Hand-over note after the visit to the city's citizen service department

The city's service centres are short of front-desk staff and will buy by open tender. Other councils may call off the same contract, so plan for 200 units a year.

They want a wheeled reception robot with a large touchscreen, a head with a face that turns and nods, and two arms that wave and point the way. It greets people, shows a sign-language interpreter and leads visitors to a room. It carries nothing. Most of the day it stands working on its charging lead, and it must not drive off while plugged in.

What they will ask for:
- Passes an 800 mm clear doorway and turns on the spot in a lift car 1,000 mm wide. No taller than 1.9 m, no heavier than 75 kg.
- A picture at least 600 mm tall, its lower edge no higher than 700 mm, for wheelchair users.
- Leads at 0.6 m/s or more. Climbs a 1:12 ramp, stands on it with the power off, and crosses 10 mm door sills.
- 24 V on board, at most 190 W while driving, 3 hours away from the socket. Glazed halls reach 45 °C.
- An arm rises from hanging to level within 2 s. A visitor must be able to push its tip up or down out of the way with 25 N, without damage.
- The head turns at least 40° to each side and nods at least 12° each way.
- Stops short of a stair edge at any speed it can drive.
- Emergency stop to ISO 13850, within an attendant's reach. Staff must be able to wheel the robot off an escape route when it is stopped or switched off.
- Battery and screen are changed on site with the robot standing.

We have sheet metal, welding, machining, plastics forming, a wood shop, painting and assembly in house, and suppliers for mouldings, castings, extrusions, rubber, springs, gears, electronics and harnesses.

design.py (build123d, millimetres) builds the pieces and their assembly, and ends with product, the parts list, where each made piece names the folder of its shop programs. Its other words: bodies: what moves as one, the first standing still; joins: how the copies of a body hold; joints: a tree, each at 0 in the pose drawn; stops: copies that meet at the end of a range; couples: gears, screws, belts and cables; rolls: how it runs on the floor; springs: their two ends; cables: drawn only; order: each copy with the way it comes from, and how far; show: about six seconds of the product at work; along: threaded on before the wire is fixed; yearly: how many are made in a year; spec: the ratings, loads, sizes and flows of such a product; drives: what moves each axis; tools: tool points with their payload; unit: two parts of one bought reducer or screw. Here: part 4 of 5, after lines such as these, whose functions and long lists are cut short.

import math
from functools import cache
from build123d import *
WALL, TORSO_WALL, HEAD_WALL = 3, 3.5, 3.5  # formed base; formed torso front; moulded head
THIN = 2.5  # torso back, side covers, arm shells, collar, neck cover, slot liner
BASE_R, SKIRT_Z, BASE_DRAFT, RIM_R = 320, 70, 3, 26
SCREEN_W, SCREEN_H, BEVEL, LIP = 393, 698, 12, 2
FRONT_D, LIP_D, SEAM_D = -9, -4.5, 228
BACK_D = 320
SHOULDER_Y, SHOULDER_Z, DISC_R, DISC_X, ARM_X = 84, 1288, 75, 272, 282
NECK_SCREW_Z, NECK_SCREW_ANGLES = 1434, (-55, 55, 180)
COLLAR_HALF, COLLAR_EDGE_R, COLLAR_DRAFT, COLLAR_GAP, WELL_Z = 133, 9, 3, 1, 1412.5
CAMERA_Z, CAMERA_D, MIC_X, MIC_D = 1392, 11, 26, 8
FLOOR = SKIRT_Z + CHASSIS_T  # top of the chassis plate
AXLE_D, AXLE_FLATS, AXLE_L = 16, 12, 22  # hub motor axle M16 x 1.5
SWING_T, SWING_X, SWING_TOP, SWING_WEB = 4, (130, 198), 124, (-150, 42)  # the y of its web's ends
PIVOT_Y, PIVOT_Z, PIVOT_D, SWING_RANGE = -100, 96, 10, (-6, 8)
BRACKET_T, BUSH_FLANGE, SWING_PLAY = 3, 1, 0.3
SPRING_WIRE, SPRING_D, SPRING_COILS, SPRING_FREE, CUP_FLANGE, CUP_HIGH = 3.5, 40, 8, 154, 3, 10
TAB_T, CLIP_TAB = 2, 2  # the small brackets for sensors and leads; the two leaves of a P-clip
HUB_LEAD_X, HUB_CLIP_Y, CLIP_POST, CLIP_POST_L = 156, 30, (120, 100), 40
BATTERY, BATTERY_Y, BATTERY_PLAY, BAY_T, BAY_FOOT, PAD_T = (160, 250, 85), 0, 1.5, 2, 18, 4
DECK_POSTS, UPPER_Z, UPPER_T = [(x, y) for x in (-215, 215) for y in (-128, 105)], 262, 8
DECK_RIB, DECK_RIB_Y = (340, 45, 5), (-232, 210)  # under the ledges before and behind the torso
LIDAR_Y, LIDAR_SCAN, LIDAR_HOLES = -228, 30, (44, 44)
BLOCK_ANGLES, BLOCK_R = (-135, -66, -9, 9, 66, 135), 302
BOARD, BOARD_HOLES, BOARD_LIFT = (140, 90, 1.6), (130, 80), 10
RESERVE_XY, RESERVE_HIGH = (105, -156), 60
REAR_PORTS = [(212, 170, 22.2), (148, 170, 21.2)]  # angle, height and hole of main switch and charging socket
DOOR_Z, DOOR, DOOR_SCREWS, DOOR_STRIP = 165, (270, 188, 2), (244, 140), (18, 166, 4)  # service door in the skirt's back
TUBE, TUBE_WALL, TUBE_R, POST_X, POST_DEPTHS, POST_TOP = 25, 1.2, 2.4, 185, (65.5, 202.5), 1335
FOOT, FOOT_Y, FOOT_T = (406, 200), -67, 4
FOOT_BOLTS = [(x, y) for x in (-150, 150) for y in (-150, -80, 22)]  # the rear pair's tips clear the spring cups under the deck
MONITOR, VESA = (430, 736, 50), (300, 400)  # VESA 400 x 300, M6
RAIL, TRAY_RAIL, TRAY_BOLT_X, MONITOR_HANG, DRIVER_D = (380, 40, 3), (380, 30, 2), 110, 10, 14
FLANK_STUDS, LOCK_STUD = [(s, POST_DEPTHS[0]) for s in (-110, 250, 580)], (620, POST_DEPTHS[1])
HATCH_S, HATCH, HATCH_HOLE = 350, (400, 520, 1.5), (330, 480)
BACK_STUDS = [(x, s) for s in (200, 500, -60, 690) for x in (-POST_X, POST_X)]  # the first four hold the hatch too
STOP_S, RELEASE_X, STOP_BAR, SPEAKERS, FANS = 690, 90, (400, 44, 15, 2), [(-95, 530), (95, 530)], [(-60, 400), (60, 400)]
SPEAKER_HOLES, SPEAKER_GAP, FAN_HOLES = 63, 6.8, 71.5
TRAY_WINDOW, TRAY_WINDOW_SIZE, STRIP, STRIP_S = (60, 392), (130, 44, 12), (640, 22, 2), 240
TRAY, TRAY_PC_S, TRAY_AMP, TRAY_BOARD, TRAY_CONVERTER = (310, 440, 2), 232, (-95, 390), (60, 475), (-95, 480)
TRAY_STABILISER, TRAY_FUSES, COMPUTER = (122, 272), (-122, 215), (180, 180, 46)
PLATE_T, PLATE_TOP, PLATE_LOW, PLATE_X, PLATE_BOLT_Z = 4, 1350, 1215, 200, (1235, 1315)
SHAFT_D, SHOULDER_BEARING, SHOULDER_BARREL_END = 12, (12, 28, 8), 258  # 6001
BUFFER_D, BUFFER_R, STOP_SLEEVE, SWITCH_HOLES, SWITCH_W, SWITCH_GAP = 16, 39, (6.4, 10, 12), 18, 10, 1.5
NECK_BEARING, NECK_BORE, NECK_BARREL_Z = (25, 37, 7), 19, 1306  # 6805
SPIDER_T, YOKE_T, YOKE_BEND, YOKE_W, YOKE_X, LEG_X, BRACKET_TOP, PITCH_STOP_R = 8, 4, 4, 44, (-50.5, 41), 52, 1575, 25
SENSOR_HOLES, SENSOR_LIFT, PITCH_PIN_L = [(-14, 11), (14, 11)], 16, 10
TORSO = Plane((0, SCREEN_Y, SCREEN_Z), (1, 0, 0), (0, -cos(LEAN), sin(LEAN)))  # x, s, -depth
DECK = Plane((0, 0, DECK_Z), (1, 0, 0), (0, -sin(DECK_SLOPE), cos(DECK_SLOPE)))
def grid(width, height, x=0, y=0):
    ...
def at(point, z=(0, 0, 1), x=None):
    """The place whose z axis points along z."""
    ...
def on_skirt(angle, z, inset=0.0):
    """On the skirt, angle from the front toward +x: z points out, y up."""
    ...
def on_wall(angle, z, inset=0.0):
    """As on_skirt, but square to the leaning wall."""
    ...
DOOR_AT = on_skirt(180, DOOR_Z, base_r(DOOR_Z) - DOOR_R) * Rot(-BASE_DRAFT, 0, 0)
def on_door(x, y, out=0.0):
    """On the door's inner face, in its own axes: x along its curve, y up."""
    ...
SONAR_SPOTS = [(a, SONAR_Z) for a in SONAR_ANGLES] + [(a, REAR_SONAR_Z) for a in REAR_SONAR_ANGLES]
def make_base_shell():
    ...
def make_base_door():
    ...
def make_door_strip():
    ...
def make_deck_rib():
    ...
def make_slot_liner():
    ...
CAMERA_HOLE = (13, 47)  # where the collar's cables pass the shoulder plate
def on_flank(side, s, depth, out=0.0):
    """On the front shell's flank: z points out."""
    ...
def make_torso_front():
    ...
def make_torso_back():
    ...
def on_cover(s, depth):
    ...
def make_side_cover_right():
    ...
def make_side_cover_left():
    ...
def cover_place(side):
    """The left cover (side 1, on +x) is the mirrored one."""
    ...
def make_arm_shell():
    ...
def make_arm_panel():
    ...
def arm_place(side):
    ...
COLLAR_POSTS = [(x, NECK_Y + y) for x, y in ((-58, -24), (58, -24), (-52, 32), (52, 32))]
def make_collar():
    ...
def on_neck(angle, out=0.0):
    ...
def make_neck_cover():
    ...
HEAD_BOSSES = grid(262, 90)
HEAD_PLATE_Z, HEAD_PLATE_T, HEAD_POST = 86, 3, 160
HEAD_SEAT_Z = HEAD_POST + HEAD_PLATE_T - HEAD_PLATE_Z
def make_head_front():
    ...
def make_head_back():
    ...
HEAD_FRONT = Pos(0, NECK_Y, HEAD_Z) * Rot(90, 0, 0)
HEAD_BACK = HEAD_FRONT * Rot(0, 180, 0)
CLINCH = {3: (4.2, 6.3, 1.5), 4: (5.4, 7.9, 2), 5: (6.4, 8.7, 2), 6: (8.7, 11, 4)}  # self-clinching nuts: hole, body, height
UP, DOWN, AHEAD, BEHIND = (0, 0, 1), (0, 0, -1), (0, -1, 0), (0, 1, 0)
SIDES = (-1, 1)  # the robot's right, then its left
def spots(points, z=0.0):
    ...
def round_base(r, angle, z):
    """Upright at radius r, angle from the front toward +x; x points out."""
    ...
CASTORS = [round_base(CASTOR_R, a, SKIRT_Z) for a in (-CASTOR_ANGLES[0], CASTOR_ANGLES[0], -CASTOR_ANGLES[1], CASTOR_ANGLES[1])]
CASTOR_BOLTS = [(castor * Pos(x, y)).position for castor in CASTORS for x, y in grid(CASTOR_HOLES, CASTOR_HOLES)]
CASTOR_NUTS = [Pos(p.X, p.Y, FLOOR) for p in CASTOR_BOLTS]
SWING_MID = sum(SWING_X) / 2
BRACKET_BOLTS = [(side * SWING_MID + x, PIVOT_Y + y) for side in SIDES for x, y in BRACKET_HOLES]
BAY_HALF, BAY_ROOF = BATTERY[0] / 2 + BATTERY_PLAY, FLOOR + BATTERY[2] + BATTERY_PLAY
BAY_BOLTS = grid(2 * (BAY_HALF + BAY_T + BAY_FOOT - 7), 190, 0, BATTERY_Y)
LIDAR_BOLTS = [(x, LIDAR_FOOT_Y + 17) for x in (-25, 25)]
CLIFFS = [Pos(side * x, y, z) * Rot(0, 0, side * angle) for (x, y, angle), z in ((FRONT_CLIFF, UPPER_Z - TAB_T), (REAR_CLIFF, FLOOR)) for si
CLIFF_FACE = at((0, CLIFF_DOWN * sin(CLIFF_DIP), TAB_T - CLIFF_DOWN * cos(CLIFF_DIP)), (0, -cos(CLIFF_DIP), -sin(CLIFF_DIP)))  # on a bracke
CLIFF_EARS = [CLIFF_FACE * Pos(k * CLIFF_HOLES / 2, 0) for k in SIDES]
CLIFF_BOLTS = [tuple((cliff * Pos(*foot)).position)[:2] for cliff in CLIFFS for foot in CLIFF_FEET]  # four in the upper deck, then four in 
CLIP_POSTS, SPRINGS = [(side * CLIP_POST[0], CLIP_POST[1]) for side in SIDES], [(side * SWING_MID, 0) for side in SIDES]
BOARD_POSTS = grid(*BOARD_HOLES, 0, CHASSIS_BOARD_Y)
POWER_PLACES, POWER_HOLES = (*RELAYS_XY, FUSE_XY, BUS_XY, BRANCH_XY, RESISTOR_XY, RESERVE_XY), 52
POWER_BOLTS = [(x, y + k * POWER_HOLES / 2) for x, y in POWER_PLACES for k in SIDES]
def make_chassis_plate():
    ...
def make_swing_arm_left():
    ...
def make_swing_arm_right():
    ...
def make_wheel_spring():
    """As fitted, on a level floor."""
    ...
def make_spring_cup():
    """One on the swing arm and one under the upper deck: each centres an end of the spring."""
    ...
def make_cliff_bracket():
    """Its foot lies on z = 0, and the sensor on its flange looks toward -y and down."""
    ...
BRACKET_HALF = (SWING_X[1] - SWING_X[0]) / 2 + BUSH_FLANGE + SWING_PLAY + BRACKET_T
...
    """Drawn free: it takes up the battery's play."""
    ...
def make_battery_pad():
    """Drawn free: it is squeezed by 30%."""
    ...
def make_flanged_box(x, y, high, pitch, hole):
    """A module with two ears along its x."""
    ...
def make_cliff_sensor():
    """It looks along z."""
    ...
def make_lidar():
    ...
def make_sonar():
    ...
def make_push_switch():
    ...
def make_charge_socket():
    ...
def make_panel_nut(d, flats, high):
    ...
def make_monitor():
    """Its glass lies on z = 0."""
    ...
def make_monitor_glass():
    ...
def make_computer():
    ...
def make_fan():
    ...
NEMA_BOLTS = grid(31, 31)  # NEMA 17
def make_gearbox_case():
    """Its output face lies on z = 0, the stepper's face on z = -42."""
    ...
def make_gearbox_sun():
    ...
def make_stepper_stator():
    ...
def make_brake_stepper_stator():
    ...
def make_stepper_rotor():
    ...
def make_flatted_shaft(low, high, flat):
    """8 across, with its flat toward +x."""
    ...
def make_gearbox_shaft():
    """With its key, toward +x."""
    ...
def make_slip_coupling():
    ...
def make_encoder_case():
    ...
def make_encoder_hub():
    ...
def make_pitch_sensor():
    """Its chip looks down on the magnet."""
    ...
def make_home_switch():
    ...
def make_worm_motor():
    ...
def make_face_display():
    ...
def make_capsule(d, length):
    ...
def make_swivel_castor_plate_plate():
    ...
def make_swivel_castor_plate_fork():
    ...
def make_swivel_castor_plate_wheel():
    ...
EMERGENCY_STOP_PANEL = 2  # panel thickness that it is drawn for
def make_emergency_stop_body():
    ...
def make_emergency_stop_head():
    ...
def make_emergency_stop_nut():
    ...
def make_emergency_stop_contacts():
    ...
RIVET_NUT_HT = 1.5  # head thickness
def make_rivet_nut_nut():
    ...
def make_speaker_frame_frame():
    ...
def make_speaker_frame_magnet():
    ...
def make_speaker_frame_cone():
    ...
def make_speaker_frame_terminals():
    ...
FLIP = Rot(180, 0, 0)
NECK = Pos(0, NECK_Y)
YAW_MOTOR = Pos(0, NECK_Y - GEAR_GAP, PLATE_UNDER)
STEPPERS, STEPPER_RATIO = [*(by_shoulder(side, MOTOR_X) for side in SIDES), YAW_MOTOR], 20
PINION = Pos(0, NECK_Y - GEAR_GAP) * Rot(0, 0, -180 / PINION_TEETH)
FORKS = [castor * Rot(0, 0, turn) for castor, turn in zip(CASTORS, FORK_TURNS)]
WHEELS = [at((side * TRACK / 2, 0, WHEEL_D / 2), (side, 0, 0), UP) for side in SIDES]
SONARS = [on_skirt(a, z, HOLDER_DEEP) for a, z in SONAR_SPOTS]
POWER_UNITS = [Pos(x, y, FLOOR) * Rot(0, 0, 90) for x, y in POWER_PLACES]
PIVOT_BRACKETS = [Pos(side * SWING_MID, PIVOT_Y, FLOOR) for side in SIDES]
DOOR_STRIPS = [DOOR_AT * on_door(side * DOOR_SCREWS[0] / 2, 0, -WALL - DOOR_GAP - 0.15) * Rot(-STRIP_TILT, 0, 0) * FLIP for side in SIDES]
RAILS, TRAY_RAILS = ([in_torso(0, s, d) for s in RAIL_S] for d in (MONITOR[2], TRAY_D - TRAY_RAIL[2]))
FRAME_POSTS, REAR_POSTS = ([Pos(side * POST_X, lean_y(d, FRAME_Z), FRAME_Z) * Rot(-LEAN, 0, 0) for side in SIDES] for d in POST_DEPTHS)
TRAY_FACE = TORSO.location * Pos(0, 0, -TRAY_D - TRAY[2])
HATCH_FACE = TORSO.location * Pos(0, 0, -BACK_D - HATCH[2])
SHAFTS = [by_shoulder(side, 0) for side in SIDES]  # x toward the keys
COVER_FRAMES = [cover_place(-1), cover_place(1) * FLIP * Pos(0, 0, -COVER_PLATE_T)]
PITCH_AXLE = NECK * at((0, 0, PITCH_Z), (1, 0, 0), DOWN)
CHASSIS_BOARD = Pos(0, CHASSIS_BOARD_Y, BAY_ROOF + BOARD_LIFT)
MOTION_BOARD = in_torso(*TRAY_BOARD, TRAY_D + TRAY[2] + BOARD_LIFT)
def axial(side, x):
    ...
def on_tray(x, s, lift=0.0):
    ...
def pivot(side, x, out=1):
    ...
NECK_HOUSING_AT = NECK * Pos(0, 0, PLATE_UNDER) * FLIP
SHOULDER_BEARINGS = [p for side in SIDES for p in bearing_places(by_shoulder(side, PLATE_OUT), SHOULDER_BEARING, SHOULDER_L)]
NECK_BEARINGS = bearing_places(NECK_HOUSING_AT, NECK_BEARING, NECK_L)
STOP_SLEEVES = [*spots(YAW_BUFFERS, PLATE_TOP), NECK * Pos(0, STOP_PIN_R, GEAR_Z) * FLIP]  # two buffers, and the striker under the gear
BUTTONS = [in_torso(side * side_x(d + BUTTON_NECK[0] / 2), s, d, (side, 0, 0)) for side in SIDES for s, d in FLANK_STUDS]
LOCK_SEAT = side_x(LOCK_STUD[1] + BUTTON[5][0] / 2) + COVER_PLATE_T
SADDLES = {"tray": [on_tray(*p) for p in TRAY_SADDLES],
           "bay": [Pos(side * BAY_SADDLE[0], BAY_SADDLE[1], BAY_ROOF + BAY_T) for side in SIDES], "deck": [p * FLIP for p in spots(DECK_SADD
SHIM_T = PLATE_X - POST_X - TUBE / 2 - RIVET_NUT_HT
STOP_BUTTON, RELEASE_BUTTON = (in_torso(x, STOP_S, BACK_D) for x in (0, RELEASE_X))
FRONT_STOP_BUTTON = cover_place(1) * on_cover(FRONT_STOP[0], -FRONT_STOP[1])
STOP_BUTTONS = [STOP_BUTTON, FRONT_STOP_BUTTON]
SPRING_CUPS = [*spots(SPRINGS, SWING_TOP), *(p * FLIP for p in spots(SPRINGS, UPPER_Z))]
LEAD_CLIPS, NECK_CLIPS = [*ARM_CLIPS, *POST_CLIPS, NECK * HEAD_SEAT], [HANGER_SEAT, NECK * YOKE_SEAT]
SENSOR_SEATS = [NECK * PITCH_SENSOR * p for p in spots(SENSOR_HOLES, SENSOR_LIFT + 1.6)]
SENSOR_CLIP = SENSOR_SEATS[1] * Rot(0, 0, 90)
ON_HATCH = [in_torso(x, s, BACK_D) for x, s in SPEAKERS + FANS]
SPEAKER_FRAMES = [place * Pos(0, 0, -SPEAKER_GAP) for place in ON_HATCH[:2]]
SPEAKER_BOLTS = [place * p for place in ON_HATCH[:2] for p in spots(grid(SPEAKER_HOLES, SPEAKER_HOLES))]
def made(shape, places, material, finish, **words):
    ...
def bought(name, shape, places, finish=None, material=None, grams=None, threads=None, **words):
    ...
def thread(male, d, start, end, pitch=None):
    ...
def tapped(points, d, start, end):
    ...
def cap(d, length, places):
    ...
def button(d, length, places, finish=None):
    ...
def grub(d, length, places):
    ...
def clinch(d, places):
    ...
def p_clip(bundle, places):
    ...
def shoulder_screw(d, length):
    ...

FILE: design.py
def standoff(d, flats, length, stud_length, places, metal, grams):
    threads = [thread(True, d, (0, 0, 0), (0, 0, -stud_length)), thread(False, d, (0, 0, length), (0, 0, length - min(2.5 * d, length - 2)))]
    return bought(f"hexagon standoff M{d} x {length}, male-female, {metal}", lambda: make_standoff(d, flats, length, stud_length), places, metal, metal, grams,
                  threads)


STEEL, STRONG_STEEL, SHEET_ALU, ALU = "mild steel S235", "structural steel S355", "aluminium 5052-H32", "aluminium 6061-T6"
WHITE, BLACK, SILVER, ANODISED = "#f1f2f3 paint", "black powder", "#a9adb1 paint", "anodised aluminium"
HERE = [Location()]
CASTOR = "swivel castor, top plate 60 x 60, 50 x 20 rubber, 40 kg"
HUB_MOTOR = "hub servo motor 24 V 186 W, 8.5 N m, 25.5 N m peak, 140 mm polyurethane tyre, with RS-485 driver, magnetic encoder and 3 N m spring-applied brake"
STEPPER = "NEMA 17 stepper motor 0.42 N m 1.5 A, shaft 5 mm"
BRAKE_STEPPER = STEPPER + ", with 0.25 N m spring-applied brake 24 V"
GEARBOX = f"planetary gearbox {STEPPER_RATIO}:1 for NEMA 17, 10 N m, shaft 8 mm with key"
ANGLE_SENSOR = "through-shaft Hall angle sensor 5 V, absolute over 360 degrees, bore 12 with keyway"
WORM_MOTOR = "worm gear motor 24 V 10 rpm, 3.5 N m, 58 x 40, shaft 8 mm, self-locking"
SCREEN = "open-frame 31.5 inch touch monitor 24 V 55 W, HDMI and USB, VESA 400 x 300"
STOP = "emergency stop button 22 mm, 40 mm head, twist release, 2 NC"
SPEAKER = "full-range loudspeaker 78 x 78 x 34, 4 ohm, 10 W"
BUSH = "flanged plain bush 10 x 12 x 7, flange 18, plastic"
PARALLEL_KEY, LARGE_WASHER = "parallel key DIN 6885 A 4 x 4 x 16", "large washer ISO 7093 M5, 5.3 x 15 x 1"
SWITCH = "latching push switch 22 mm, on-off, 16 A"
RELEASE = "momentary push switch 22 mm, 2 NO and 2 NC, 24 V 5 A"
SOCKET = "round panel socket SP21 for the charger, 3 recessed female contacts, 30 A"

# Each piece: its shape, the places of its copies, and its entry in product.
PIECES = {
    "Chassis plate": made(make_chassis_plate, HERE, STEEL, BLACK),
    "Castor nut": clinch(6, CASTOR_NUTS),
    "Castor plate": bought(CASTOR, make_swivel_castor_plate_plate, CASTORS, "blackened steel", "zinc steel", 86),
    "Castor fork": bought(CASTOR, make_swivel_castor_plate_fork, FORKS, "blackened steel", "zinc steel", 93),
    "Castor wheel": bought(CASTOR, make_swivel_castor_plate_wheel, FORKS, "dark grey rubber", "rubber", 33),
    "Castor screw": button(6, 10, [at(p - Vector(0, 0, 2), DOWN) for p in CASTOR_BOLTS]),
    "Pivot bracket": made(make_pivot_bracket, PIVOT_BRACKETS, STEEL, "zinc steel"),
    "Pivot bracket nut": clinch(6, spots(BRACKET_BOLTS, FLOOR + BRACKET_T)),
    "Pivot bracket screw": button(6, 12, [p * FLIP for p in spots(BRACKET_BOLTS, SKIRT_Z)]),
    "Swing arm right": made(make_swing_arm_right, HERE, STRONG_STEEL, "zinc steel"),
    "Swing arm left": made(make_swing_arm_left, HERE, STRONG_STEEL, "zinc steel"),
    "Pivot bush": bought(BUSH, lambda: make_flanged_bush(PIVOT_D, 7, 18),
                         [pivot(side, x, out) for side in SIDES for x, out in zip(SWING_X, SIDES)], "dark grey plastic", "acetal (POM)", 0.6),
    "Pivot pin": made(make_pivot_pin, [pivot(side, SWING_MID + BRACKET_HALF) for side in SIDES], "stainless steel 303", "stainless steel"),
    "Pivot clip": bought("DIN6799 8", lambda: make_circlip(8, 16, 1, 6.5),
                         [pivot(side, SWING_MID + BRACKET_HALF - PIN_GRIP, -1) * Rot(0, 0, 180) for side in SIDES]),
    "Hub motor stator": bought(HUB_MOTOR, make_hub_stator, WHEELS, "steel", "steel", 1900,
                               [thread(True, AXLE_D, (0, 0, HUB_SHOULDER), (0, 0, HUB_SHOULDER - AXLE_L), 1.5)]),
    "Hub motor rotor": bought(HUB_MOTOR, make_hub_rotor, WHEELS, "black paint", "aluminium", 1400),
    "Hub motor tyre": bought(HUB_MOTOR, make_hub_tyre, WHEELS, "dark grey rubber", "polyurethane", 350),
    "Axle nut": bought("ISO4032 M16x1.5", lambda: make_nut(AXLE_D), [wheel * Pos(0, 0, HUB_SHOULDER - SWING_T) * FLIP for wheel in WHEELS]),
    "Wheel spring": made(make_wheel_spring, spots(SPRINGS, SWING_TOP + CUP_FLANGE), "spring steel", "blackened steel"),
    "Spring cup": made(make_spring_cup, SPRING_CUPS, ALU, "aluminium"),
    "Cup screw, thread lock": button(5, 16, [cup * Pos(0, 0, CUP_HIGH) for cup in SPRING_CUPS]),
    "Clip post": standoff(4, 7, CLIP_POST_L, 6, spots(CLIP_POSTS, FLOOR), "brass", 12),
    "Lead clip": p_clip(7, LEAD_CLIPS),
    "Neck lead clip": p_clip(8, NECK_CLIPS),
    "Clip screw, nylon patch": button(4, 8, [clip * Pos(0, 0, CLIP_TAB) for clip in LEAD_CLIPS + NECK_CLIPS]),
    "Battery bay": made(make_battery_bay, HERE, SHEET_ALU, "aluminium"),
    "Bay nut": clinch(4, [p * Pos(0, 0, -BAY_T) * FLIP for p in STOP_BOLTS]),
    "Bay standoff": bought(f"STANDOFF M3x{BOARD_LIFT}", lambda: make_ring(3, CLINCH[3][0], BOARD_LIFT), spots(BOARD_POSTS, BAY_ROOF)),
    "Bay lining": bought("self-adhesive felt strip 200 x 20 x 2", make_bay_lining,
                         [at((side * BAY_HALF, BATTERY_Y, FLOOR + BATTERY[2] / 2), (-side, 0, 0)) for side in SIDES] + [at((0, BATTERY_Y, BAY_ROOF), DOWN, BEHIND)],
                         "black felt", "felt", 2),

    "Bay screw": button(4, 8, spots(BAY_BOLTS, FLOOR + BAY_T)),
    "Battery": bought("lithium-ion battery pack 24 V 30 Ah with protection board and thermistor, 80 A peak, handle and XT90 socket", make_battery,
                      [Pos(0, BATTERY_Y, FLOOR)], "blue plastic", "lithium cells in PVC", 4300),
    "Battery stop": made(make_battery_stop, HERE, SHEET_ALU, "aluminium"),
    "Battery pad": bought("self-adhesive foam pad 80 x 24", make_battery_pad, [at((0, STOP_FACE_Y, BAY_ROOF - 20), AHEAD)], "black foam", "foam", 1),
    "Battery stop screw": cap(4, 10, [p * Pos(0, 0, BRACKET_T) for p in STOP_BOLTS]),
    "Motor relay": bought("power relay, coil 24 V 70 mA, contact 80 A, with flange", lambda: make_flanged_box(36, 32, 40, POWER_HOLES, 4.5), POWER_UNITS[:2],
                          "black plastic", "PBT", 70),
    "Main fuse": bought("MIDI fuse holder with 60 A fuse, 32 V", lambda: make_flanged_box(40, 24, 22, POWER_HOLES, 4.5), POWER_UNITS[2:3], "black plastic",
                        "PA6", 45),
    "Distribution block": bought("covered distribution block 100 A, three rails and return, blade fuses 1 to 15 A",
                                 lambda: make_flanged_box(40, 70, 28, POWER_HOLES, 4.5), POWER_UNITS[3:4], "red plastic", "PA6", 120),
    "Branch fuses": bought("covered 3-way blade fuse box, 2 x 15 A and 2 A, 32 V", lambda: make_flanged_box(40, 36, 28, POWER_HOLES, 4.5), POWER_UNITS[4:5],
                           "black plastic", "PA6", 40),
    "Precharge resistor": bought("aluminium-housed resistor 22 ohm 50 W", lambda: make_flanged_box(40, 18, 16, POWER_HOLES, 4.5), POWER_UNITS[5:6],
                                 "anodised aluminium", "aluminium", 30),
    "Reserve battery": bought("lithium-ion reserve battery 24 V 0.35 Ah, 1 A, with charging and protection board and fault signal, with flange",
                              lambda: make_flanged_box(40, 36, RESERVE_HIGH, POWER_HOLES, 4.5), POWER_UNITS[6:], "blue plastic", "lithium cells in PVC", 110),
    "Power unit screw": cap(4, 8, spots(POWER_BOLTS, FLOOR + 3)),
    "Cliff bracket": made(make_cliff_bracket, CLIFFS, SHEET_ALU, "aluminium"),
    "Cliff bracket nut": clinch(3, [cliff * ear * Pos(0, 0, -TAB_T) * FLIP for cliff in CLIFFS for ear in CLIFF_EARS]),
    "Cliff sensor": bought("infrared time-of-flight distance sensor 5 V, 2 m, 3 degree beam, analogue output", make_cliff_sensor,
                           [cliff * CLIFF_FACE for cliff in CLIFFS], "black plastic", "ABS", 4),
    "Cliff sensor screw": button(3, 8, [cliff * ear * Pos(0, 0, 3) for cliff in CLIFFS for ear in CLIFF_EARS]),
    "Cliff bracket screw": button(4, 8, [p * FLIP for p in spots(CLIFF_BOLTS[:4], UPPER_Z - TAB_T)] + spots(CLIFF_BOLTS[4:], FLOOR + TAB_T)),
    "Board standoff": standoff(3, 5.5, BOARD_LIFT, 6, [on_tray(*p) for p in grid(*BOARD_HOLES, *TRAY_BOARD)], "brass", 2),
    "Chassis board": made(make_chassis_board, [CHASSIS_BOARD], "FR4", "green"),
    "Board screw": button(3, 6, [board * p for board in (CHASSIS_BOARD, MOTION_BOARD) for p in spots(grid(*BOARD_HOLES), BOARD[2])]),
    "Lidar bracket": made(make_lidar_bracket, HERE, SHEET_ALU, "aluminium"),
    "Lidar": bought("360 degree lidar, 18 m, 5 V 2.5 W, USB", make_lidar, [Pos(0, LIDAR_Y, LIDAR_Z)], "black plastic", "ABS", 190,
                    tapped(grid(*LIDAR_HOLES), 3, 0, 7)),
    "Lidar screw": cap(3, 8, [p * FLIP for p in spots(grid(*LIDAR_HOLES, 0, LIDAR_Y), LIDAR_Z - BRACKET_T)]),
    "Lidar bracket screw": cap(4, 8, [p * FLIP for p in spots(LIDAR_BOLTS, SKIRT_Z - BRACKET_T)]),
    "Deck post": made(make_deck_post, spots(DECK_POSTS, FLOOR), ALU, "aluminium"),
    "Deck post screw": cap(8, 20, [p * FLIP for p in spots(DECK_POSTS, SKIRT_Z)] + spots(DECK_POSTS, UPPER_Z + UPPER_T)),
    "Upper deck": made(make_upper_deck, HERE, SHEET_ALU, "aluminium"),
    "Base shell": made(make_base_shell, HERE, "ABS", WHITE),
    "Foot strip": bought("self-adhesive white foam strip 6 x 4.5, cut to 1380 long", make_foot_strip, [DECK.location], "#f1f2f3 foam", "foam", 4),
    "Slot liner": made(make_slot_liner, HERE, "ABS", WHITE),
    "Deck rib": made(make_deck_rib, [DECK.location * Pos(0, y, -WALL - GLUE) * Rot(90, 0, 0) for y in DECK_RIB_Y], "ABS", "white plastic"),
    "Shell block": made(make_shell_block, [round_base(BLOCK_R, a, FLOOR) for a in BLOCK_ANGLES], "ABS", "white plastic"),
    "Shell block insert": bought("INSERT M5x8", lambda: make_insert(5, 8), [round_base(BLOCK_R, a, FLOOR) * FLIP for a in BLOCK_ANGLES]),
    "Shell screw": cap(5, 12, [round_base(BLOCK_R, a, SKIRT_Z) * FLIP for a in BLOCK_ANGLES]),
    "Sonar holder": made(make_sonar_holder, [on_skirt(a, z) for a, z in SONAR_SPOTS], "ABS", "white plastic"),
    "Ultrasonic sensor": bought("ultrasonic ranging module 5 V, two 14 mm transducers at 22 mm, 1.5 m", make_sonar, SONARS, "black plastic", "ABS", 14),
    "Sonar screw": bought("TAPPING 2.9x9.5", lambda: make_tapping_screw(2.9, 9.5), [sonar * p * FLIP for sonar in SONARS for p in spots(SONAR_SCREWS, -2)]),
    "Main switch": bought(SWITCH, make_push_switch, [on_wall(*REAR_PORTS[0][:2], -0.05)], "nickel", "brass", 24,
                          [thread(True, 22, (0, 0, 0), (0, 0, -16), 1)]),
    "Main switch nut": bought(SWITCH, lambda: make_panel_nut(22, 25, 3), [on_wall(*REAR_PORTS[0][:2], WALL + 0.35) * FLIP], "nickel", "brass", 4,
                              [thread(False, 22, (0, 0, 0), (0, 0, 3), 1)]),
    "Charging socket": bought(SOCKET, make_charge_socket, [on_wall(*REAR_PORTS[1][:2], -0.05)], "black plastic", "PA6", 16,
                              [thread(True, 21, (0, 0, 0), (0, 0, -16), 1)]),
    "Charging socket nut": bought(SOCKET, lambda: make_panel_nut(21, 25, 4), [on_wall(*REAR_PORTS[1][:2], WALL + 0.35) * FLIP], "black plastic", "PA6", 2,
                                  [thread(False, 21, (0, 0, 0), (0, 0, 4), 1)]),
    "Door strip": made(make_door_strip, DOOR_STRIPS, "ABS", "white plastic"),
    "Door insert": bought("INSERT M4x4", lambda: make_insert(4, 4),
                          [strip * Pos(0, k * DOOR_SCREWS[1] / 2, DOOR_STRIP[2]) for strip in DOOR_STRIPS for k in SIDES]),
    "Base door": made(make_base_door, [DOOR_AT], "ABS", WHITE),
    "Door screw": button(4, 10, [DOOR_AT * on_door(x, y, DOOR[2]) for x, y in grid(*DOOR_SCREWS)]),
    "Foot plate": made(make_foot_plate, [Pos(0, 0, FRAME_Z - FOOT_T)], STEEL, BLACK),
    "Frame post": made(make_frame_post, FRAME_POSTS, STEEL, BLACK),
    "Rear post": made(make_rear_post, REAR_POSTS, STEEL, BLACK),
    "Frame rail": made(make_rail, RAILS, STEEL, BLACK),
    "Tray rail": made(make_tray_rail, TRAY_RAILS, STEEL, BLACK),
    "Rail nut": clinch(4, [rail * p * Pos(0, 0, -TRAY_RAIL[2]) * FLIP for rail in TRAY_RAILS for p in RAIL_NUTS]),
    "Flank stud": made(make_flank_stud, [in_torso(side * (POST_X + TUBE / 2), s, d, (side, 0, 0)) for side in SIDES for s, d in FLANK_STUDS], STEEL, BLACK),
    "Lock stud": made(make_lock_stud, [in_torso(side * (POST_X + TUBE / 2), *LOCK_STUD, (side, 0, 0)) for side in SIDES], STEEL, BLACK),
    "Back stud": made(make_back_stud, [in_torso(x, s, POST_DEPTHS[1] + TUBE / 2) for x, s in BACK_STUDS[:6]], STEEL, BLACK),
    "Top stud": made(make_top_stud, [in_torso(x, s, POST_DEPTHS[1] + TUBE / 2) for x, s in BACK_STUDS[6:]], STEEL, BLACK),
    "Rivet nut": bought("blind rivet nut M6, flat head, sheet 0.5-3, steel", make_rivet_nut_nut,
                        [p * Pos(0, 0, -PLATE_T - SHIM_T - RIVET_NUT_HT) for p in PLATE_BOLTS],
                        "zinc steel", "zinc steel", 4.28, [thread(False, 6, (0, 0, -7.5), (0, 0, -14))]),
    "Foot screw": cap(6, 12, spots(FOOT_BOLTS, FRAME_Z)),
    "Touchscreen": bought(SCREEN, make_monitor, [TORSO.location * Pos(0, SCREEN_H / 2)], "black paint", "steel", 7000,
                          tapped(grid(*VESA), 6, -MONITOR[2], 14 - MONITOR[2])),
    "Touchscreen glass": bought(SCREEN, make_monitor_glass, [TORSO.location * Pos(0, SCREEN_H / 2)], "#101c52 plastic", "glass", 1500),
    "Touchscreen screw": cap(6, 12, [in_torso(x, s, MONITOR[2] + RAIL[2]) for x, s in grid(*VESA, 0, SCREEN_H / 2)]),
    "Equipment tray": made(make_equipment_tray, [TRAY_FACE], SHEET_ALU, "aluminium"),
    "Tray nut": clinch(3, [TRAY_FACE * p for p in spots(TRAY_NUTS, TRAY[2])]),
    "Edge trim": bought("rubber edge trim for 2 mm sheet, cut to 330 long", make_edge_trim, [TRAY_FACE * Pos(*TRAY_WINDOW)], "black rubber", "rubber", 5,
                        flexible=True),
    "Cable saddle": bought("self-adhesive wire saddle 28 x 42, nylon", make_saddle, [p for places in SADDLES.values() for p in places], "white plastic", "PA6", 2),
    "Computer": bought("industrial mini PC 12 V 45 W, two HDMI, four USB, two RS-485, sound, VESA 100", make_computer, [on_tray(0, TRAY_PC_S)],
                       "black anodised aluminium", "aluminium", 1200, tapped(grid(100, 100), 4, 0, 9)),
    "Computer screw": button(4, 8, [TRAY_FACE * p for p in spots(TRAY_HOLES["pc"], TRAY[2])]),
    "Converter": bought("DC-DC converter 24 V to 12 V 10 A", lambda: make_flanged_box(68, 74, 32, MODULE_HOLES, 3.4), [on_tray(*TRAY_CONVERTER)], "aluminium",
                        "aluminium", 280),
    "Amplifier": bought("stereo audio amplifier module 12 V, 2 x 10 W", lambda: make_flanged_box(68, 48, 20, MODULE_HOLES, 3.4), [on_tray(*TRAY_AMP)],
                        "black plastic", "ABS", 60),
    "Stabiliser": bought("DC-DC stabiliser 18-36 V to 24 V 3 A", lambda: make_flanged_box(68, 50, 24, MODULE_HOLES, 3.4),
                         [on_tray(*TRAY_STABILISER) * Rot(0, 0, 90)], "aluminium", "aluminium", 130),
    "Tray fuses": bought("covered 4-way blade fuse box, 5 A, 3 A, 2 A and 1 A, 32 V", lambda: make_flanged_box(68, 36, 22, MODULE_HOLES, 3.4),
                         [on_tray(*TRAY_FUSES) * Rot(0, 0, 90)], "black plastic", "PA6", 50),
    "Module screw": cap(3, 8, [on_tray(*p, 3) for p in MODULE_SCREWS]),
    "Motion board": made(make_motion_board, [MOTION_BOARD], "FR4", "green"),
    "Tray screw": button(4, 8, [on_tray(*p) for p in TRAY_HOLES[4]]),
    "Shoulder plate": made(make_shoulder_plate, HERE, SHEET_ALU, "aluminium"),
    "Buffer nut": clinch(6, [p * FLIP for p in spots(YAW_BUFFERS, PLATE_UNDER)]),
    "Grommet": bought("push-in rubber grommet for a 24 mm hole, 24 x 18, 4 mm panel", make_grommet, [Pos(*CAMERA_HOLE, PLATE_TOP)], "black rubber",
                      "rubber", 3, flexible=True),
    "Plate shim": bought("slotted steel shim for M6, 20 x 1, from a set of 0.5 to 2 to suit the frame", lambda: make_circlip(6.6, 20, SHIM_T, 6.6),
                         [p * Pos(0, 0, -PLATE_T - SHIM_T) * Rot(0, 0, 180 * (k // 2 % 2)) for k, p in enumerate(PLATE_BOLTS)], "zinc steel", "steel", 1.8),
    "Shoulder plate screw": button(6, 25, PLATE_BOLTS),
    "Shoulder housing": made(make_shoulder_housing, [by_shoulder(side, PLATE_OUT) for side in SIDES], ALU, "aluminium"),
    "Shoulder bearing outer": bought("BEARING 6001", lambda: make_bearing_ring(SHOULDER_BEARING, True), SHOULDER_BEARINGS),
    "Shoulder bearing inner": bought("BEARING 6001", lambda: make_bearing_ring(SHOULDER_BEARING, False), SHOULDER_BEARINGS),
    "Shoulder spacer": made(make_shoulder_spacer, [axial(side, PLATE_OUT + SHOULDER_BEARING[2]) for side in SIDES], ALU, "aluminium"),
    "Shoulder bore clip": bought("bore circlip DIN 472 28 x 1.2", lambda: make_lugged_clip(SHOULDER_GROOVE[0], 1.2, -2.6, -4.8, 5.4),
                                 [axial(side, PLATE_OUT - 1.2) for side in SIDES], "blackened steel", "spring steel", 1.8, flexible=True),
    "Shoulder shaft": made(make_shoulder_shaft, SHAFTS, "alloy steel 42CrMo4", "blackened steel"),
    "Shoulder shaft clip": bought("shaft circlip DIN 471 12 x 1", lambda: make_lugged_clip(11.5, 1, 1.8, 3.3, 3.3),
                                  [axial(side, PLATE_OUT - 1.05) for side in SIDES], "blackened steel", "spring steel", 0.5, flexible=True),
    "Drive key": bought("parallel key DIN 6885 A 4 x 4 x 25", lambda: make_key(*DRIVE_KEY), [axial(side, DRIVE_KEY_X) * Pos(KEY_FLOOR, 0) for side in SIDES],
                        "steel", "steel", 3),
    "Shoulder encoder": bought(ANGLE_SENSOR, make_encoder_case, [axial(side, ENCODER_X) for side in SIDES], "black plastic", "PBT", 16),
    "Shoulder encoder hub": bought(ANGLE_SENSOR, make_encoder_hub, [axial(side, ENCODER_X) for side in SIDES], "grey plastic", "PBT", 6),
    "Encoder screw": button(3, 16, [axial(side, ENCODER_X) * p * FLIP for side in SIDES for p in spots(ENCODER_BOLTS)]),
    "Shoulder housing screw": cap(4, 16, [p * Pos(0, 0, FLANGE_T) for p in SHOULDER_SCREWS]),
    "Stop sleeve": bought("steel spacer sleeve 6.4 x 10 x 12", lambda: make_ring(*STOP_SLEEVE), STOP_SLEEVES, "zinc steel", "steel", 4.4),
    "Stop rubber": bought("rubber sleeve 10 x 16 x 11", lambda: make_ring(STOP_SLEEVE[1], BUFFER_D, STOP_SLEEVE[2] - 1), STOP_SLEEVES[:2], "black rubber",
                          "rubber", 1.6),
    "Stop screw": button(6, 20, [sleeve * Pos(0, 0, STOP_SLEEVE[2]) for sleeve in STOP_SLEEVES]),
    "Home switch": bought("inductive home switch, flat 26 x 10 x 12, 10-30 V, NPN, 4 mm", make_home_switch, [YAW_SWITCH], "blue plastic", "PBT", 8),
    "Home switch screw": button(3, 16, [YAW_SWITCH * p for p in spots(SWITCH_BOLTS, 12)]),
    "Lead hanger": made(make_lead_hanger, HERE, SHEET_ALU, "aluminium"),
    "Hanger screw": button(4, 8, [p * FLIP for p in spots(HANGER_BOLTS, PLATE_UNDER - BRACKET_T)]),
    "Clip nut": clinch(4, [HANGER_SEAT * Pos(0, 0, -BRACKET_T) * FLIP, NECK * YOKE_SEAT * Pos(0, 0, -TAB_T) * FLIP, HEAD_FRONT * HEAD_CLIP_NUT]),
    "Motor lantern": made(make_motor_lantern, SHAFTS, ALU, "aluminium"),
    "Brake stepper stator": bought(BRAKE_STEPPER, make_brake_stepper_stator, STEPPERS[:2], "black paint", "steel", 370),
    "Brake stepper rotor": bought(BRAKE_STEPPER, make_stepper_rotor, STEPPERS[:2], "steel", "steel", 95),
    "Stepper stator": bought(STEPPER, make_stepper_stator, STEPPERS[2:], "black paint", "steel", 200),
    "Stepper rotor": bought(STEPPER, make_stepper_rotor, STEPPERS[2:], "steel", "steel", 85),
    "Gearbox sun": bought(GEARBOX, make_gearbox_sun, STEPPERS, "steel", "steel", 15),
    "Gearbox case": bought(GEARBOX, make_gearbox_case, STEPPERS, "blackened steel", "steel", 280,
                           tapped(MOTOR_BOLTS, 4, 0, -9) + tapped(NEMA_BOLTS, 3, -42, -34)),
    "Gearbox shaft": bought(GEARBOX, make_gearbox_shaft, [*STEPPERS[:2], PINION * Pos(0, 0, PLATE_UNDER)], "steel", "steel", 15),
    "Stepper screw": cap(3, 45, [motor * p * FLIP for motor in STEPPERS for p in spots(NEMA_BOLTS, -82)]),
    "Gearbox screw, thread lock": button(4, 10, [face * p
        for face in [by_shoulder(side, LANTERN_END) for side in SIDES] + [YAW_MOTOR * Pos(0, 0, PLATE_T)] for p in spots(MOTOR_BOLTS)]),
    "Slip coupling": bought("flexible slip coupling, steel hubs, keyed bores 8 and 12, slips at 8 N m", make_slip_coupling, SHAFTS, "blackened steel", "steel", 170,
                            [thread(False, 4, (16, 0, z), (r, 0, z)) for z, r in zip(COUPLING_SCREWS, (MOTOR_KEYWAY_R, KEYWAY_R))]),
    "Coupling set screw": grub(4, 8, [axial(side, z) * at((r + 8, 0, 0), (1, 0, 0)) for side in SIDES
                                      for z, r in zip(COUPLING_SCREWS, (MOTOR_KEYWAY_R - 0.2, KEY_FLOOR + KEY[0]))]),
    "Neck housing": made(make_neck_housing, [NECK_HOUSING_AT], ALU, "aluminium"),
    "Neck bearing outer": bought("BEARING 6805", lambda: make_bearing_ring(NECK_BEARING, True), NECK_BEARINGS),
    "Neck bearing inner": bought("BEARING 6805", lambda: make_bearing_ring(NECK_BEARING, False), NECK_BEARINGS),
    "Neck housing screw": button(4, 10, [NECK * p for p in spots(NECK_BOLTS, PLATE_TOP)]),
    "Neck sleeve": made(make_neck_sleeve, [NECK], ALU, "aluminium"),
    "Sleeve clip": bought("shaft circlip DIN 471 25 x 1.2", lambda: make_lugged_clip(23.9, 1.2, 3, 4.4, 4.2), [NECK * Pos(0, 0, SLEEVE_CLIP - 1.25)],
                          "blackened steel", "spring steel", 1.9, flexible=True),
    "Yaw gear": made(make_yaw_gear, [NECK], ALU, ANODISED),
    "Gear key": bought(PARALLEL_KEY, lambda: make_key(*KEY), [NECK * Pos(GEAR_KEY_FLOOR, 0, GEAR_KEY_Z)], "steel", "steel", 2),
    "Gear set screw": grub(5, 6, [NECK * at((GEAR_KEY_FLOOR + KEY[0] + 6, 0, GEAR_SCREW_Z), (1, 0, 0))]),
    "Yaw pinion": made(make_yaw_pinion, [PINION], "brass C360", "brass"),
    "Pinion set screw": grub(4, 6, [PINION * at((MOTOR_KEYWAY_R - 0.2 + 6, 0, GEAR_SCREW_Z), (1, 0, 0))]),
    "Torso front": made(make_torso_front, [TORSO.location], "ABS", WHITE),
    "Seam strip": made(make_seam_strip, [TORSO.location * on_flank(side, STRIP_S, SEAM_D - 7, -TORSO_WALL - STRIP[2]) for side in SIDES], "ABS", "white plastic"),
    "Cover button": made(make_cover_button, BUTTONS, ALU, "aluminium"),
    "Flank screw, nylon patch": button(5, 20, [p * Pos(0, 0, BUTTON_HIGH) for p in BUTTONS]),
    "Side cover right": made(make_side_cover_right, [cover_place(-1)], "ABS", SILVER),
    "Side cover left": made(make_side_cover_left, [cover_place(1)], "ABS", SILVER),
    "Cover plate": made(make_cover_plate, COVER_FRAMES, "ABS", "white plastic"),
    "Cover screw, nylon patch": button(5, 16, [in_torso(side * LOCK_SEAT, *LOCK_STUD, (side, 0, 0)) for side in SIDES]),
    "Cover plug": bought("hole plug 12 mm, flat head 15.5, panel 0.8 to 3.2", make_hole_plug,
                         [cover_place(side) * on_cover(LOCK_STUD[0], -side * LOCK_STUD[1]) for side in SIDES], "#a9adb1 plastic", "PA6", 0.64, flexible=True),
    "Disc key": bought(PARALLEL_KEY, lambda: make_key(*KEY), [axial(side, KEY_X) * Pos(KEY_FLOOR, 0) for side in SIDES], "steel", "steel", 2),
    "Shoulder disc": made(make_shoulder_disc, SHAFTS, ALU, ANODISED),
    "Disc washer": bought("mudguard washer 4.3 x 20 x 1.25", lambda: make_ring(4.3, 20, 1.25), [axial(side, ARM_X + 3) for side in SIDES], "zinc steel",
                          "steel", 3),
    "Disc screw, thread lock": cap(4, 10, [axial(side, ARM_X + 4.25) for side in SIDES]),
    "Arm plate": made(make_arm_plate, [*map(arm_place, SIDES)], "ABS", WHITE),
    "Arm shell": made(make_arm_shell, [*map(arm_place, SIDES)], "ABS", WHITE),
    "Arm washer": bought(LARGE_WASHER, lambda: make_ring(5.3, 15, 1), [arm_place(side) * p for side in SIDES for p in spots(ARM_BOLTS, ARM_PLATE_T)],
                         "zinc steel", "steel", 1.2),
    "Arm screw, nylon patch": button(5, 12, [arm_place(side) * p for side in SIDES for p in spots(ARM_BOLTS, ARM_PLATE_T + 1)]),
    "Arm panel": made(make_arm_panel, [*map(arm_place, SIDES)], "ABS", WHITE),
    "Collar post": standoff(4, 7, 60, 6, spots(COLLAR_POSTS, PLATE_TOP), "aluminium", 7),
    "Collar": made(make_collar, HERE, "ABS", WHITE),
    "Camera": bought("USB bullet camera 2 MP, 120 degrees, 5 V, 11 x 20", lambda: make_capsule(CAMERA_D, 20), [at((0, 20, CAMERA_Z), AHEAD)], "black plastic",
                     "aluminium", 8),
    "Microphone": bought("USB microphone capsule 5 V, 8 x 20", lambda: make_capsule(MIC_D, 20), [at((MIC_X, 19, CAMERA_Z), AHEAD)], "black plastic",
                         "aluminium", 4),
    "Collar screw, nylon patch": button(4, 10, spots(COLLAR_POSTS, WELL_Z)),
    "Neck spider": made(make_neck_spider, [NECK], SHEET_ALU, "aluminium"),
    "Neck yoke": made(make_yoke, [NECK], SHEET_ALU, "aluminium"),
    "Yoke screw": button(4, 20, [NECK * p for p in spots(YOKE_BOLTS, YOKE_Z + YOKE_T)]),
    "Yoke lead bracket": made(make_yoke_lead_bracket, [NECK], SHEET_ALU, "aluminium"),
    "Cheek screw": button(4, 16, [NECK * p for p in spots(CHEEK_BOLTS, YOKE_Z + YOKE_T + TAB_T)]),
    "Pitch motor": bought(WORM_MOTOR, make_worm_motor, [NECK * WORM], "zinc steel", "steel", 350, tapped(WORM_BOLTS, 4, 0, -7)),
    "Pitch motor shaft": bought(WORM_MOTOR, lambda: make_flatted_shaft(-24.9, 15, 12), [NECK * WORM], "steel", "steel", 16),
    "Pitch motor screw, thread lock": button(4, 10, [NECK * WORM * p for p in spots(WORM_BOLTS, YOKE_T)]),
    "Pitch hub": made(make_pitch_hub, [PITCH_AXLE * Rot(0, 0, 90)], "stainless steel 303", "stainless steel"),
    "Hub set screw": grub(5, 10, [PITCH_AXLE * Rot(0, 0, 90) * HUB_SCREW * Pos(0, 0, 13 - LINING[1] / 2)]),
    "Head bracket": made(make_head_bracket, [NECK, NECK * Rot(0, 0, 180)], SHEET_ALU, "aluminium"),
    "Head bracket nut": clinch(4, [NECK * p * FLIP for p in spots(TONGUE_BOLTS, BRACKET_TOP - YOKE_T)]),
    "Pitch bush": bought(BUSH, lambda: make_flanged_bush(PITCH_BORE - 2, 7, 18), [NECK * PITCH_BUSH], "dark grey plastic", "acetal (POM)", 0.6),

    "Friction washer": bought("friction washer 12.2 x 30 x 1, moulded lining", lambda: make_ring(*LINING), [PITCH_AXLE * Pos(0, 0, HUB_FACE)],
                              "dark brown plastic", "phenolic laminate", 1),
    "Thrust washer": bought("plain thrust washer 12 x 24 x 1.5, plastic", lambda: make_ring(12.2, 24, THRUST_T), [PITCH_AXLE * Pos(0, 0, LEG_X + YOKE_T)],
                            "dark grey plastic", "acetal (POM)", 0.7),
    "Spring seat": bought("hardened thrust washer AS 1226, 12 x 26 x 1", lambda: make_ring(12.05, 26, SEAT_T), [PITCH_AXLE * Pos(0, 0, SPRINGS_X - SEAT_T)],
                          "steel", "steel", 3.2),
    "Disc spring": bought("disc spring 25 x 12.2 x 0.9, series B, squeezed from 1.6 to 1.1, 840 N", make_disc_spring,
                          [PITCH_AXLE * Pos(0, 0, SPRINGS_X + (k + k % 2) * DISC_FITTED) * Rot(180 * k, 0, 0) for k in range(DISC_COUNT)], "blackened steel",
                          "spring steel", 2.64),
    "Clutch cap": made(make_clutch_cap, [PITCH_AXLE], "stainless steel 303", "stainless steel"),
    "Clutch screw, thread lock": button(5, 12, [PITCH_AXLE * Pos(0, 0, HUB_END + 2.5)]),
    "Pitch pin": shoulder_screw(8, PITCH_PIN_L),
    "Pitch stop pin": shoulder_screw(6, PITCH_PIN_L),
    "Pitch pin nut": bought("ISO4032 M8", lambda: make_nut(8), [NECK * PITCH_PINS[8] * Pos(0, 0, -YOKE_T) * FLIP]),
    "Pitch stop nut": bought("ISO4032 M6", lambda: make_nut(6), [NECK * PITCH_PINS[6] * Pos(0, 0, -YOKE_T) * FLIP]),
    "Pitch magnet": bought("disc magnet 10 x 2, magnetised across", lambda: unit(rod(10, 0, 2)),
                           [NECK * PITCH_PINS[8] * Pos(0, 0, PITCH_PIN_L + SHOULDER_SCREW[8][2])], "nickel", "neodymium", 1.2),
    "Sensor standoff": standoff(3, 5.5, SENSOR_LIFT, 4, [NECK * PITCH_SENSOR * p for p in spots(SENSOR_HOLES)], "brass", 3),
    "Pitch sensor": bought("magnetic angle sensor module 5 V, absolute, analogue output", make_pitch_sensor, [NECK * PITCH_SENSOR * Pos(0, 0, SENSOR_LIFT)],
                           "green", "FR4", 4),
    "Sensor lead clip": p_clip(3, [SENSOR_CLIP]),
    "Sensor screw": button(3, 8, [SENSOR_SEATS[0], SENSOR_CLIP * Pos(0, 0, CLIP_TAB)]),
    "Neck cover": made(make_neck_cover, [NECK], "ABS", WHITE),
    "Neck cover screw, nylon patch": button(3, 10, [NECK * on_neck(a, 0.1) for a in NECK_SCREW_ANGLES], "blackened steel"),
    "Head plate": made(make_head_plate, [HEAD_FRONT], SHEET_ALU, "aluminium"),
    "Face display": bought("9.7 inch display 1024 x 768 with cover glass, HDMI, 12 V 5 W", make_face_display, [HEAD_FRONT], "#34386e plastic", "glass", 380,
                           tapped(FACE_BOLTS, 3, HEAD_PLATE_Z, HEAD_PLATE_Z + 6)),
    "Face screw": button(3, 8, [HEAD_FRONT * p * FLIP for p in spots(FACE_BOLTS, HEAD_PLATE_Z - HEAD_PLATE_T)]),
    "Head plate screw": button(4, 10, [NECK * p for p in spots(TONGUE_BOLTS, BRACKET_TOP + HEAD_PLATE_T)]),
    "Head front": made(make_head_front, [HEAD_FRONT], "ABS", WHITE),
    "Head insert": bought("INSERT M4x8", lambda: make_insert(4, 8), [HEAD_FRONT * p * FLIP for p in spots(HEAD_BOSSES, HEAD_PLATE_Z)]),
    "Head post": standoff(4, 7, HEAD_POST, 10, [HEAD_FRONT * p * FLIP for p in spots(HEAD_BOSSES, HEAD_PLATE_Z - HEAD_PLATE_T)], "aluminium", 18),
    "Head back": made(make_head_back, [HEAD_BACK], "ABS", WHITE),
    "Head screw": button(4, 10, [HEAD_BACK * p for p in spots(HEAD_BOSSES, HEAD_SEAT_Z + THIN)]),
    "Torso back": made(make_torso_back, [TORSO.location], "ABS", WHITE),
    "Stop bar": made(make_stop_bar, [TORSO.location * Pos(0, STOP_S, THIN - BACK_D)], SHEET_ALU, "aluminium"),
    "Stop plate": made(make_stop_plate, [FRONT_STOP_BUTTON * Pos(0, 0, -THIN - STOP_BAR[3])], SHEET_ALU, "aluminium"),
    "Stop button": bought(STOP, make_emergency_stop_body, STOP_BUTTONS, "yellow plastic", "PA6", 14, [thread(True, 22, (0, 0, -13), (0, 0, -0.5), 1.5)]),
    "Stop button head": bought(STOP, make_emergency_stop_head, STOP_BUTTONS, "red plastic", "PA6", 14),
    "Stop button nut": bought(STOP, make_emergency_stop_nut, [p * Pos(0, 0, EMERGENCY_STOP_PANEL - THIN - STOP_BAR[3]) for p in STOP_BUTTONS], "grey plastic",
                              "PA6", 4, [thread(False, 22, (0, 0, -8), (0, 0, -2), 1.5)]),
    "Stop button contacts": bought(STOP, make_emergency_stop_contacts, STOP_BUTTONS, "grey plastic", "PA6", 28),
    "Brake release switch": bought(RELEASE, make_push_switch, [RELEASE_BUTTON], "nickel", "brass", 24, [thread(True, 22, (0, 0, 0), (0, 0, -16), 1)]),
    "Brake release nut": bought(RELEASE, lambda: make_panel_nut(22, 25, 3), [RELEASE_BUTTON * Pos(0, 0, -THIN - STOP_BAR[3]) * FLIP], "nickel", "brass", 4,
                                [thread(False, 22, (0, 0, 0), (0, 0, 3), 1)]),
    "Back screw, nylon patch": button(5, 12, [in_torso(x, s, BACK_D + HATCH[2] * (k < 4)) for k, (x, s) in enumerate(BACK_STUDS)]),
    "Service hatch": made(make_hatch, [HATCH_FACE], SHEET_ALU, "#f1f2f3 powder"),
    "Speaker frame": bought(SPEAKER, make_speaker_frame_frame, SPEAKER_FRAMES, "zinc steel", "zinc steel", 112),
    "Speaker magnet": bought(SPEAKER, make_speaker_frame_magnet, SPEAKER_FRAMES, "black ferrite", "hard ferrite", 62),
    "Speaker cone": bought(SPEAKER, make_speaker_frame_cone, SPEAKER_FRAMES, "black paper", "paper", 3, flexible=True),
    "Speaker terminals": bought(SPEAKER, make_speaker_frame_terminals, SPEAKER_FRAMES, "tin", "tinned brass on fibre board", 0.52),
    "Speaker spacer": bought("round spacer 3.2 x 6 x 6, brass", lambda: make_ring(3.2, 6, 6), [p * FLIP for p in SPEAKER_BOLTS], "brass", "brass", 1),
    "Speaker gasket": bought("self-adhesive foam ring 71 x 78 x 7", lambda: make_ring(71, 78, SPEAKER_GAP - 2), [p * FLIP for p in ON_HATCH[:2]], "black foam",
                             "foam", 0.5),  # drawn squeezed by 30%
    "Speaker screw": button(3, 12, [p * Pos(0, 0, HATCH[2]) for p in SPEAKER_BOLTS]),
    "Speaker nut": bought("ISO4032 M3", lambda: make_nut(3), [p * Pos(0, 0, -SPEAKER_GAP) * FLIP for p in SPEAKER_BOLTS]),
    "Fan": bought("axial fan 80 x 80 x 25, 12 V 2 W, 64 m3/h", make_fan, ON_HATCH[2:], "black plastic", "PBT", 74),
    "Fan screw": bought("TAPPING 4.8x13", lambda: make_tapping_screw(4.8, 13),
                        [place * p for place in ON_HATCH[2:] for p in spots(grid(FAN_HOLES, FAN_HOLES), HATCH[2])]),
}
PIECES["Pitch motor shaft"][1][0] *= Rot(0, 0, 90)  # its flat lies under the hub's set screw


def copies(name):
    shape, places, _ = PIECES[name]
    shape = shape()
    return [place * shape for place in places]


if __name__ == "__main__":
    assembly = Compound(children=[
        *copies("Chassis plate"),  # Chassis plate
        *copies("Castor nut"),  # Castor nut
        *copies("Castor plate"),  # Castor plate
        *copies("Castor fork"),  # Castor fork
        *copies("Castor wheel"),  # Castor wheel
        *copies("Castor screw"),  # Castor screw
        *copies("Pivot bracket"),  # Pivot bracket
        *copies("Pivot bracket nut"),  # Pivot bracket nut
        *copies("Pivot bracket screw"),  # Pivot bracket screw
        *copies("Swing arm right"),  # Swing arm right
        *copies("Swing arm left"),  # Swing arm left
        *copies("Pivot bush"),  # Pivot bush
        *copies("Pivot pin"),  # Pivot pin
        *copies("Pivot clip"),  # Pivot clip
        *copies("Hub motor stator"),  # Hub motor stator
        *copies("Hub motor rotor"),  # Hub motor rotor
        *copies("Hub motor tyre"),  # Hub motor tyre
        *copies("Axle nut"),  # Axle nut
        *copies("Wheel spring"),  # Wheel spring
        *copies("Spring cup"),  # Spring cup
        *copies("Cup screw, thread lock"),  # Cup screw, thread lock
        *copies("Clip post"),  # Clip post
        *copies("Lead clip"),  # Lead clip
        *copies("Neck lead clip"),  # Neck lead clip
        *copies("Clip screw, nylon patch"),  # Clip screw, nylon patch
        *copies("Battery bay"),  # Battery bay
        *copies("Bay nut"),  # Bay nut
        *copies("Bay standoff"),  # Bay standoff
        *copies("Bay lining"),  # Bay lining
        *copies("Bay screw"),  # Bay screw
        *copies("Battery"),  # Battery
        *copies("Battery stop"),  # Battery stop
        *copies("Battery pad"),  # Battery pad
        *copies("Battery stop screw"),  # Battery stop screw
        *copies("Motor relay"),  # Motor relay
        *copies("Main fuse"),  # Main fuse
        *copies("Distribution block"),  # Distribution block
        *copies("Branch fuses"),  # Branch fuses
        *copies("Precharge resistor"),  # Precharge resistor
        *copies("Reserve battery"),  # Reserve battery
        *copies("Power unit screw"),  # Power unit screw
        *copies("Cliff bracket"),  # Cliff bracket
        *copies("Cliff bracket nut"),  # Cliff bracket nut
        *copies("Cliff sensor"),  # Cliff sensor
        *copies("Cliff sensor screw"),  # Cliff sensor screw
        *copies("Cliff bracket screw"),  # Cliff bracket screw
        *copies("Board standoff"),  # Board standoff
        *copies("Chassis board"),  # Chassis board
        *copies("Board screw"),  # Board screw
        *copies("Lidar bracket"),  # Lidar bracket
        *copies("Lidar"),  # Lidar
        *copies("Lidar screw"),  # Lidar screw
        *copies("Lidar bracket screw"),  # Lidar bracket screw
        *copies("Deck post"),  # Deck post
        *copies("Deck post screw"),  # Deck post screw
        *copies("Upper deck"),  # Upper deck
        *copies("Base shell"),  # Base shell
        *copies("Foot strip"),  # Foot strip
        *copies("Slot liner"),  # Slot liner
        *copies("Deck rib"),  # Deck rib
        *copies("Shell block"),  # Shell block
        *copies("Shell block insert"),  # Shell block insert
        *copies("Shell screw"),  # Shell screw
        *copies("Sonar holder"),  # Sonar holder
        *copies("Ultrasonic sensor"),  # Ultrasonic sensor
        *copies("Sonar screw"),  # Sonar screw
        *copies("Main switch"),  # Main switch
        *copies("Main switch nut"),  # Main switch nut
        *copies("Charging socket"),  # Charging socket
        *copies("Charging socket nut"),  # Charging socket nut
        *copies("Door strip"),  # Door strip
        *copies("Door insert"),  # Door insert
        *copies("Base door"),  # Base door
        *copies("Door screw"),  # Door screw
        *copies("Foot plate"),  # Foot plate
        *copies("Frame post"),  # Frame post
        *copies("Rear post"),  # Rear post
        *copies("Frame rail"),  # Frame rail
        *copies("Tray rail"),  # Tray rail
        *copies("Rail nut"),  # Rail nut
        *copies("Flank stud"),  # Flank stud
        *copies("Lock stud"),  # Lock stud
        *copies("Back stud"),  # Back stud
        *copies("Top stud"),  # Top stud
        *copies("Rivet nut"),  # Rivet nut
        *copies("Foot screw"),  # Foot screw
        *copies("Touchscreen"),  # Touchscreen
        *copies("Touchscreen glass"),  # Touchscreen glass
        *copies("Touchscreen screw"),  # Touchscreen screw
        *copies("Equipment tray"),  # Equipment tray
        *copies("Tray nut"),  # Tray nut
        *copies("Edge trim"),  # Edge trim
        *copies("Cable saddle"),  # Cable saddle
        *copies("Computer"),  # Computer
        *copies("Computer screw"),  # Computer screw
        *copies("Converter"),  # Converter
        *copies("Amplifier"),  # Amplifier
        *copies("Stabiliser"),  # Stabiliser
        *copies("Tray fuses"),  # Tray fuses
        *copies("Module screw"),  # Module screw
        *copies("Motion board"),  # Motion board
        *copies("Tray screw"),  # Tray screw
        *copies("Shoulder plate"),  # Shoulder plate
        *copies("Buffer nut"),  # Buffer nut
        *copies("Grommet"),  # Grommet
        *copies("Plate shim"),  # Plate shim
        *copies("Shoulder plate screw"),  # Shoulder plate screw
        *copies("Shoulder housing"),  # Shoulder housing
        *copies("Shoulder bearing outer"),  # Shoulder bearing outer
        *copies("Shoulder bearing inner"),  # Shoulder bearing inner
        *copies("Shoulder spacer"),  # Shoulder spacer
        *copies("Shoulder bore clip"),  # Shoulder bore clip
        *copies("Shoulder shaft"),  # Shoulder shaft
        *copies("Shoulder shaft clip"),  # Shoulder shaft clip
        *copies("Drive key"),  # Drive key
        *copies("Shoulder encoder"),  # Shoulder encoder
        *copies("Shoulder encoder hub"),  # Shoulder encoder hub
        *copies("Encoder screw"),  # Encoder screw
        *copies("Shoulder housing screw"),  # Shoulder housing screw
        *copies("Stop sleeve"),  # Stop sleeve
        *copies("Stop rubber"),  # Stop rubber
        *copies("Stop screw"),  # Stop screw
        *copies("Home switch"),  # Home switch
        *copies("Home switch screw"),  # Home switch screw
        *copies("Lead hanger"),  # Lead hanger
        *copies("Hanger screw"),  # Hanger screw
        *copies("Clip nut"),  # Clip nut
        *copies("Motor lantern"),  # Motor lantern
        *copies("Brake stepper stator"),  # Brake stepper stator
        *copies("Brake stepper rotor"),  # Brake stepper rotor
        *copies("Stepper stator"),  # Stepper stator
        *copies("Stepper rotor"),  # Stepper rotor
        *copies("Gearbox sun"),  # Gearbox sun
        *copies("Gearbox case"),  # Gearbox case
        *copies("Gearbox shaft"),  # Gearbox shaft
        *copies("Stepper screw"),  # Stepper screw
        *copies("Gearbox screw, thread lock"),  # Gearbox screw, thread lock
        *copies("Slip coupling"),  # Slip coupling
        *copies("Coupling set screw"),  # Coupling set screw
        *copies("Neck housing"),  # Neck housing
        *copies("Neck bearing outer"),  # Neck bearing outer
        *copies("Neck bearing inner"),  # Neck bearing inner
        *copies("Neck housing screw"),  # Neck housing screw
        *copies("Neck sleeve"),  # Neck sleeve
        *copies("Sleeve clip"),  # Sleeve clip
        *copies("Yaw gear"),  # Yaw gear
        *copies("Gear key"),  # Gear key
        *copies("Gear set screw"),  # Gear set screw
        *copies("Yaw pinion"),  # Yaw pinion
        *copies("Pinion set screw"),  # Pinion set screw
        *copies("Torso front"),  # Torso front
        *copies("Seam strip"),  # Seam strip
        *copies("Cover button"),  # Cover button
        *copies("Flank screw, nylon patch"),  # Flank screw, nylon patch
        *copies("Side cover right"),  # Side cover right
        *copies("Side cover left"),  # Side cover left
        *copies("Cover plate"),  # Cover plate
        *copies("Cover screw, nylon patch"),  # Cover screw, nylon patch
        *copies("Cover plug"),  # Cover plug
        *copies("Disc key"),  # Disc key
        *copies("Shoulder disc"),  # Shoulder disc
        *copies("Disc washer"),  # Disc washer
        *copies("Disc screw, thread lock"),  # Disc screw, thread lock
        *copies("Arm plate"),  # Arm plate
        *copies("Arm shell"),  # Arm shell
        *copies("Arm washer"),  # Arm washer
        *copies("Arm screw, nylon patch"),  # Arm screw, nylon patch
        *copies("Arm panel"),  # Arm panel
        *copies("Collar post"),  # Collar post
        *copies("Collar"),  # Collar
        *copies("Camera"),  # Camera
        *copies("Microphone"),  # Microphone
        *copies("Collar screw, nylon patch"),  # Collar screw, nylon patch
        *copies("Neck spider"),  # Neck spider
        *copies("Neck yoke"),  # Neck yoke
        *copies("Yoke screw"),  # Yoke screw
        *copies("Yoke lead bracket"),  # Yoke lead bracket
        *copies("Cheek screw"),  # Cheek screw
        *copies("Pitch motor"),  # Pitch motor
        *copies("Pitch motor shaft"),  # Pitch motor shaft
        *copies("Pitch motor screw, thread lock"),  # Pitch motor screw, thread lock
        *copies("Pitch hub"),  # Pitch hub
        *copies("Hub set screw"),  # Hub set screw
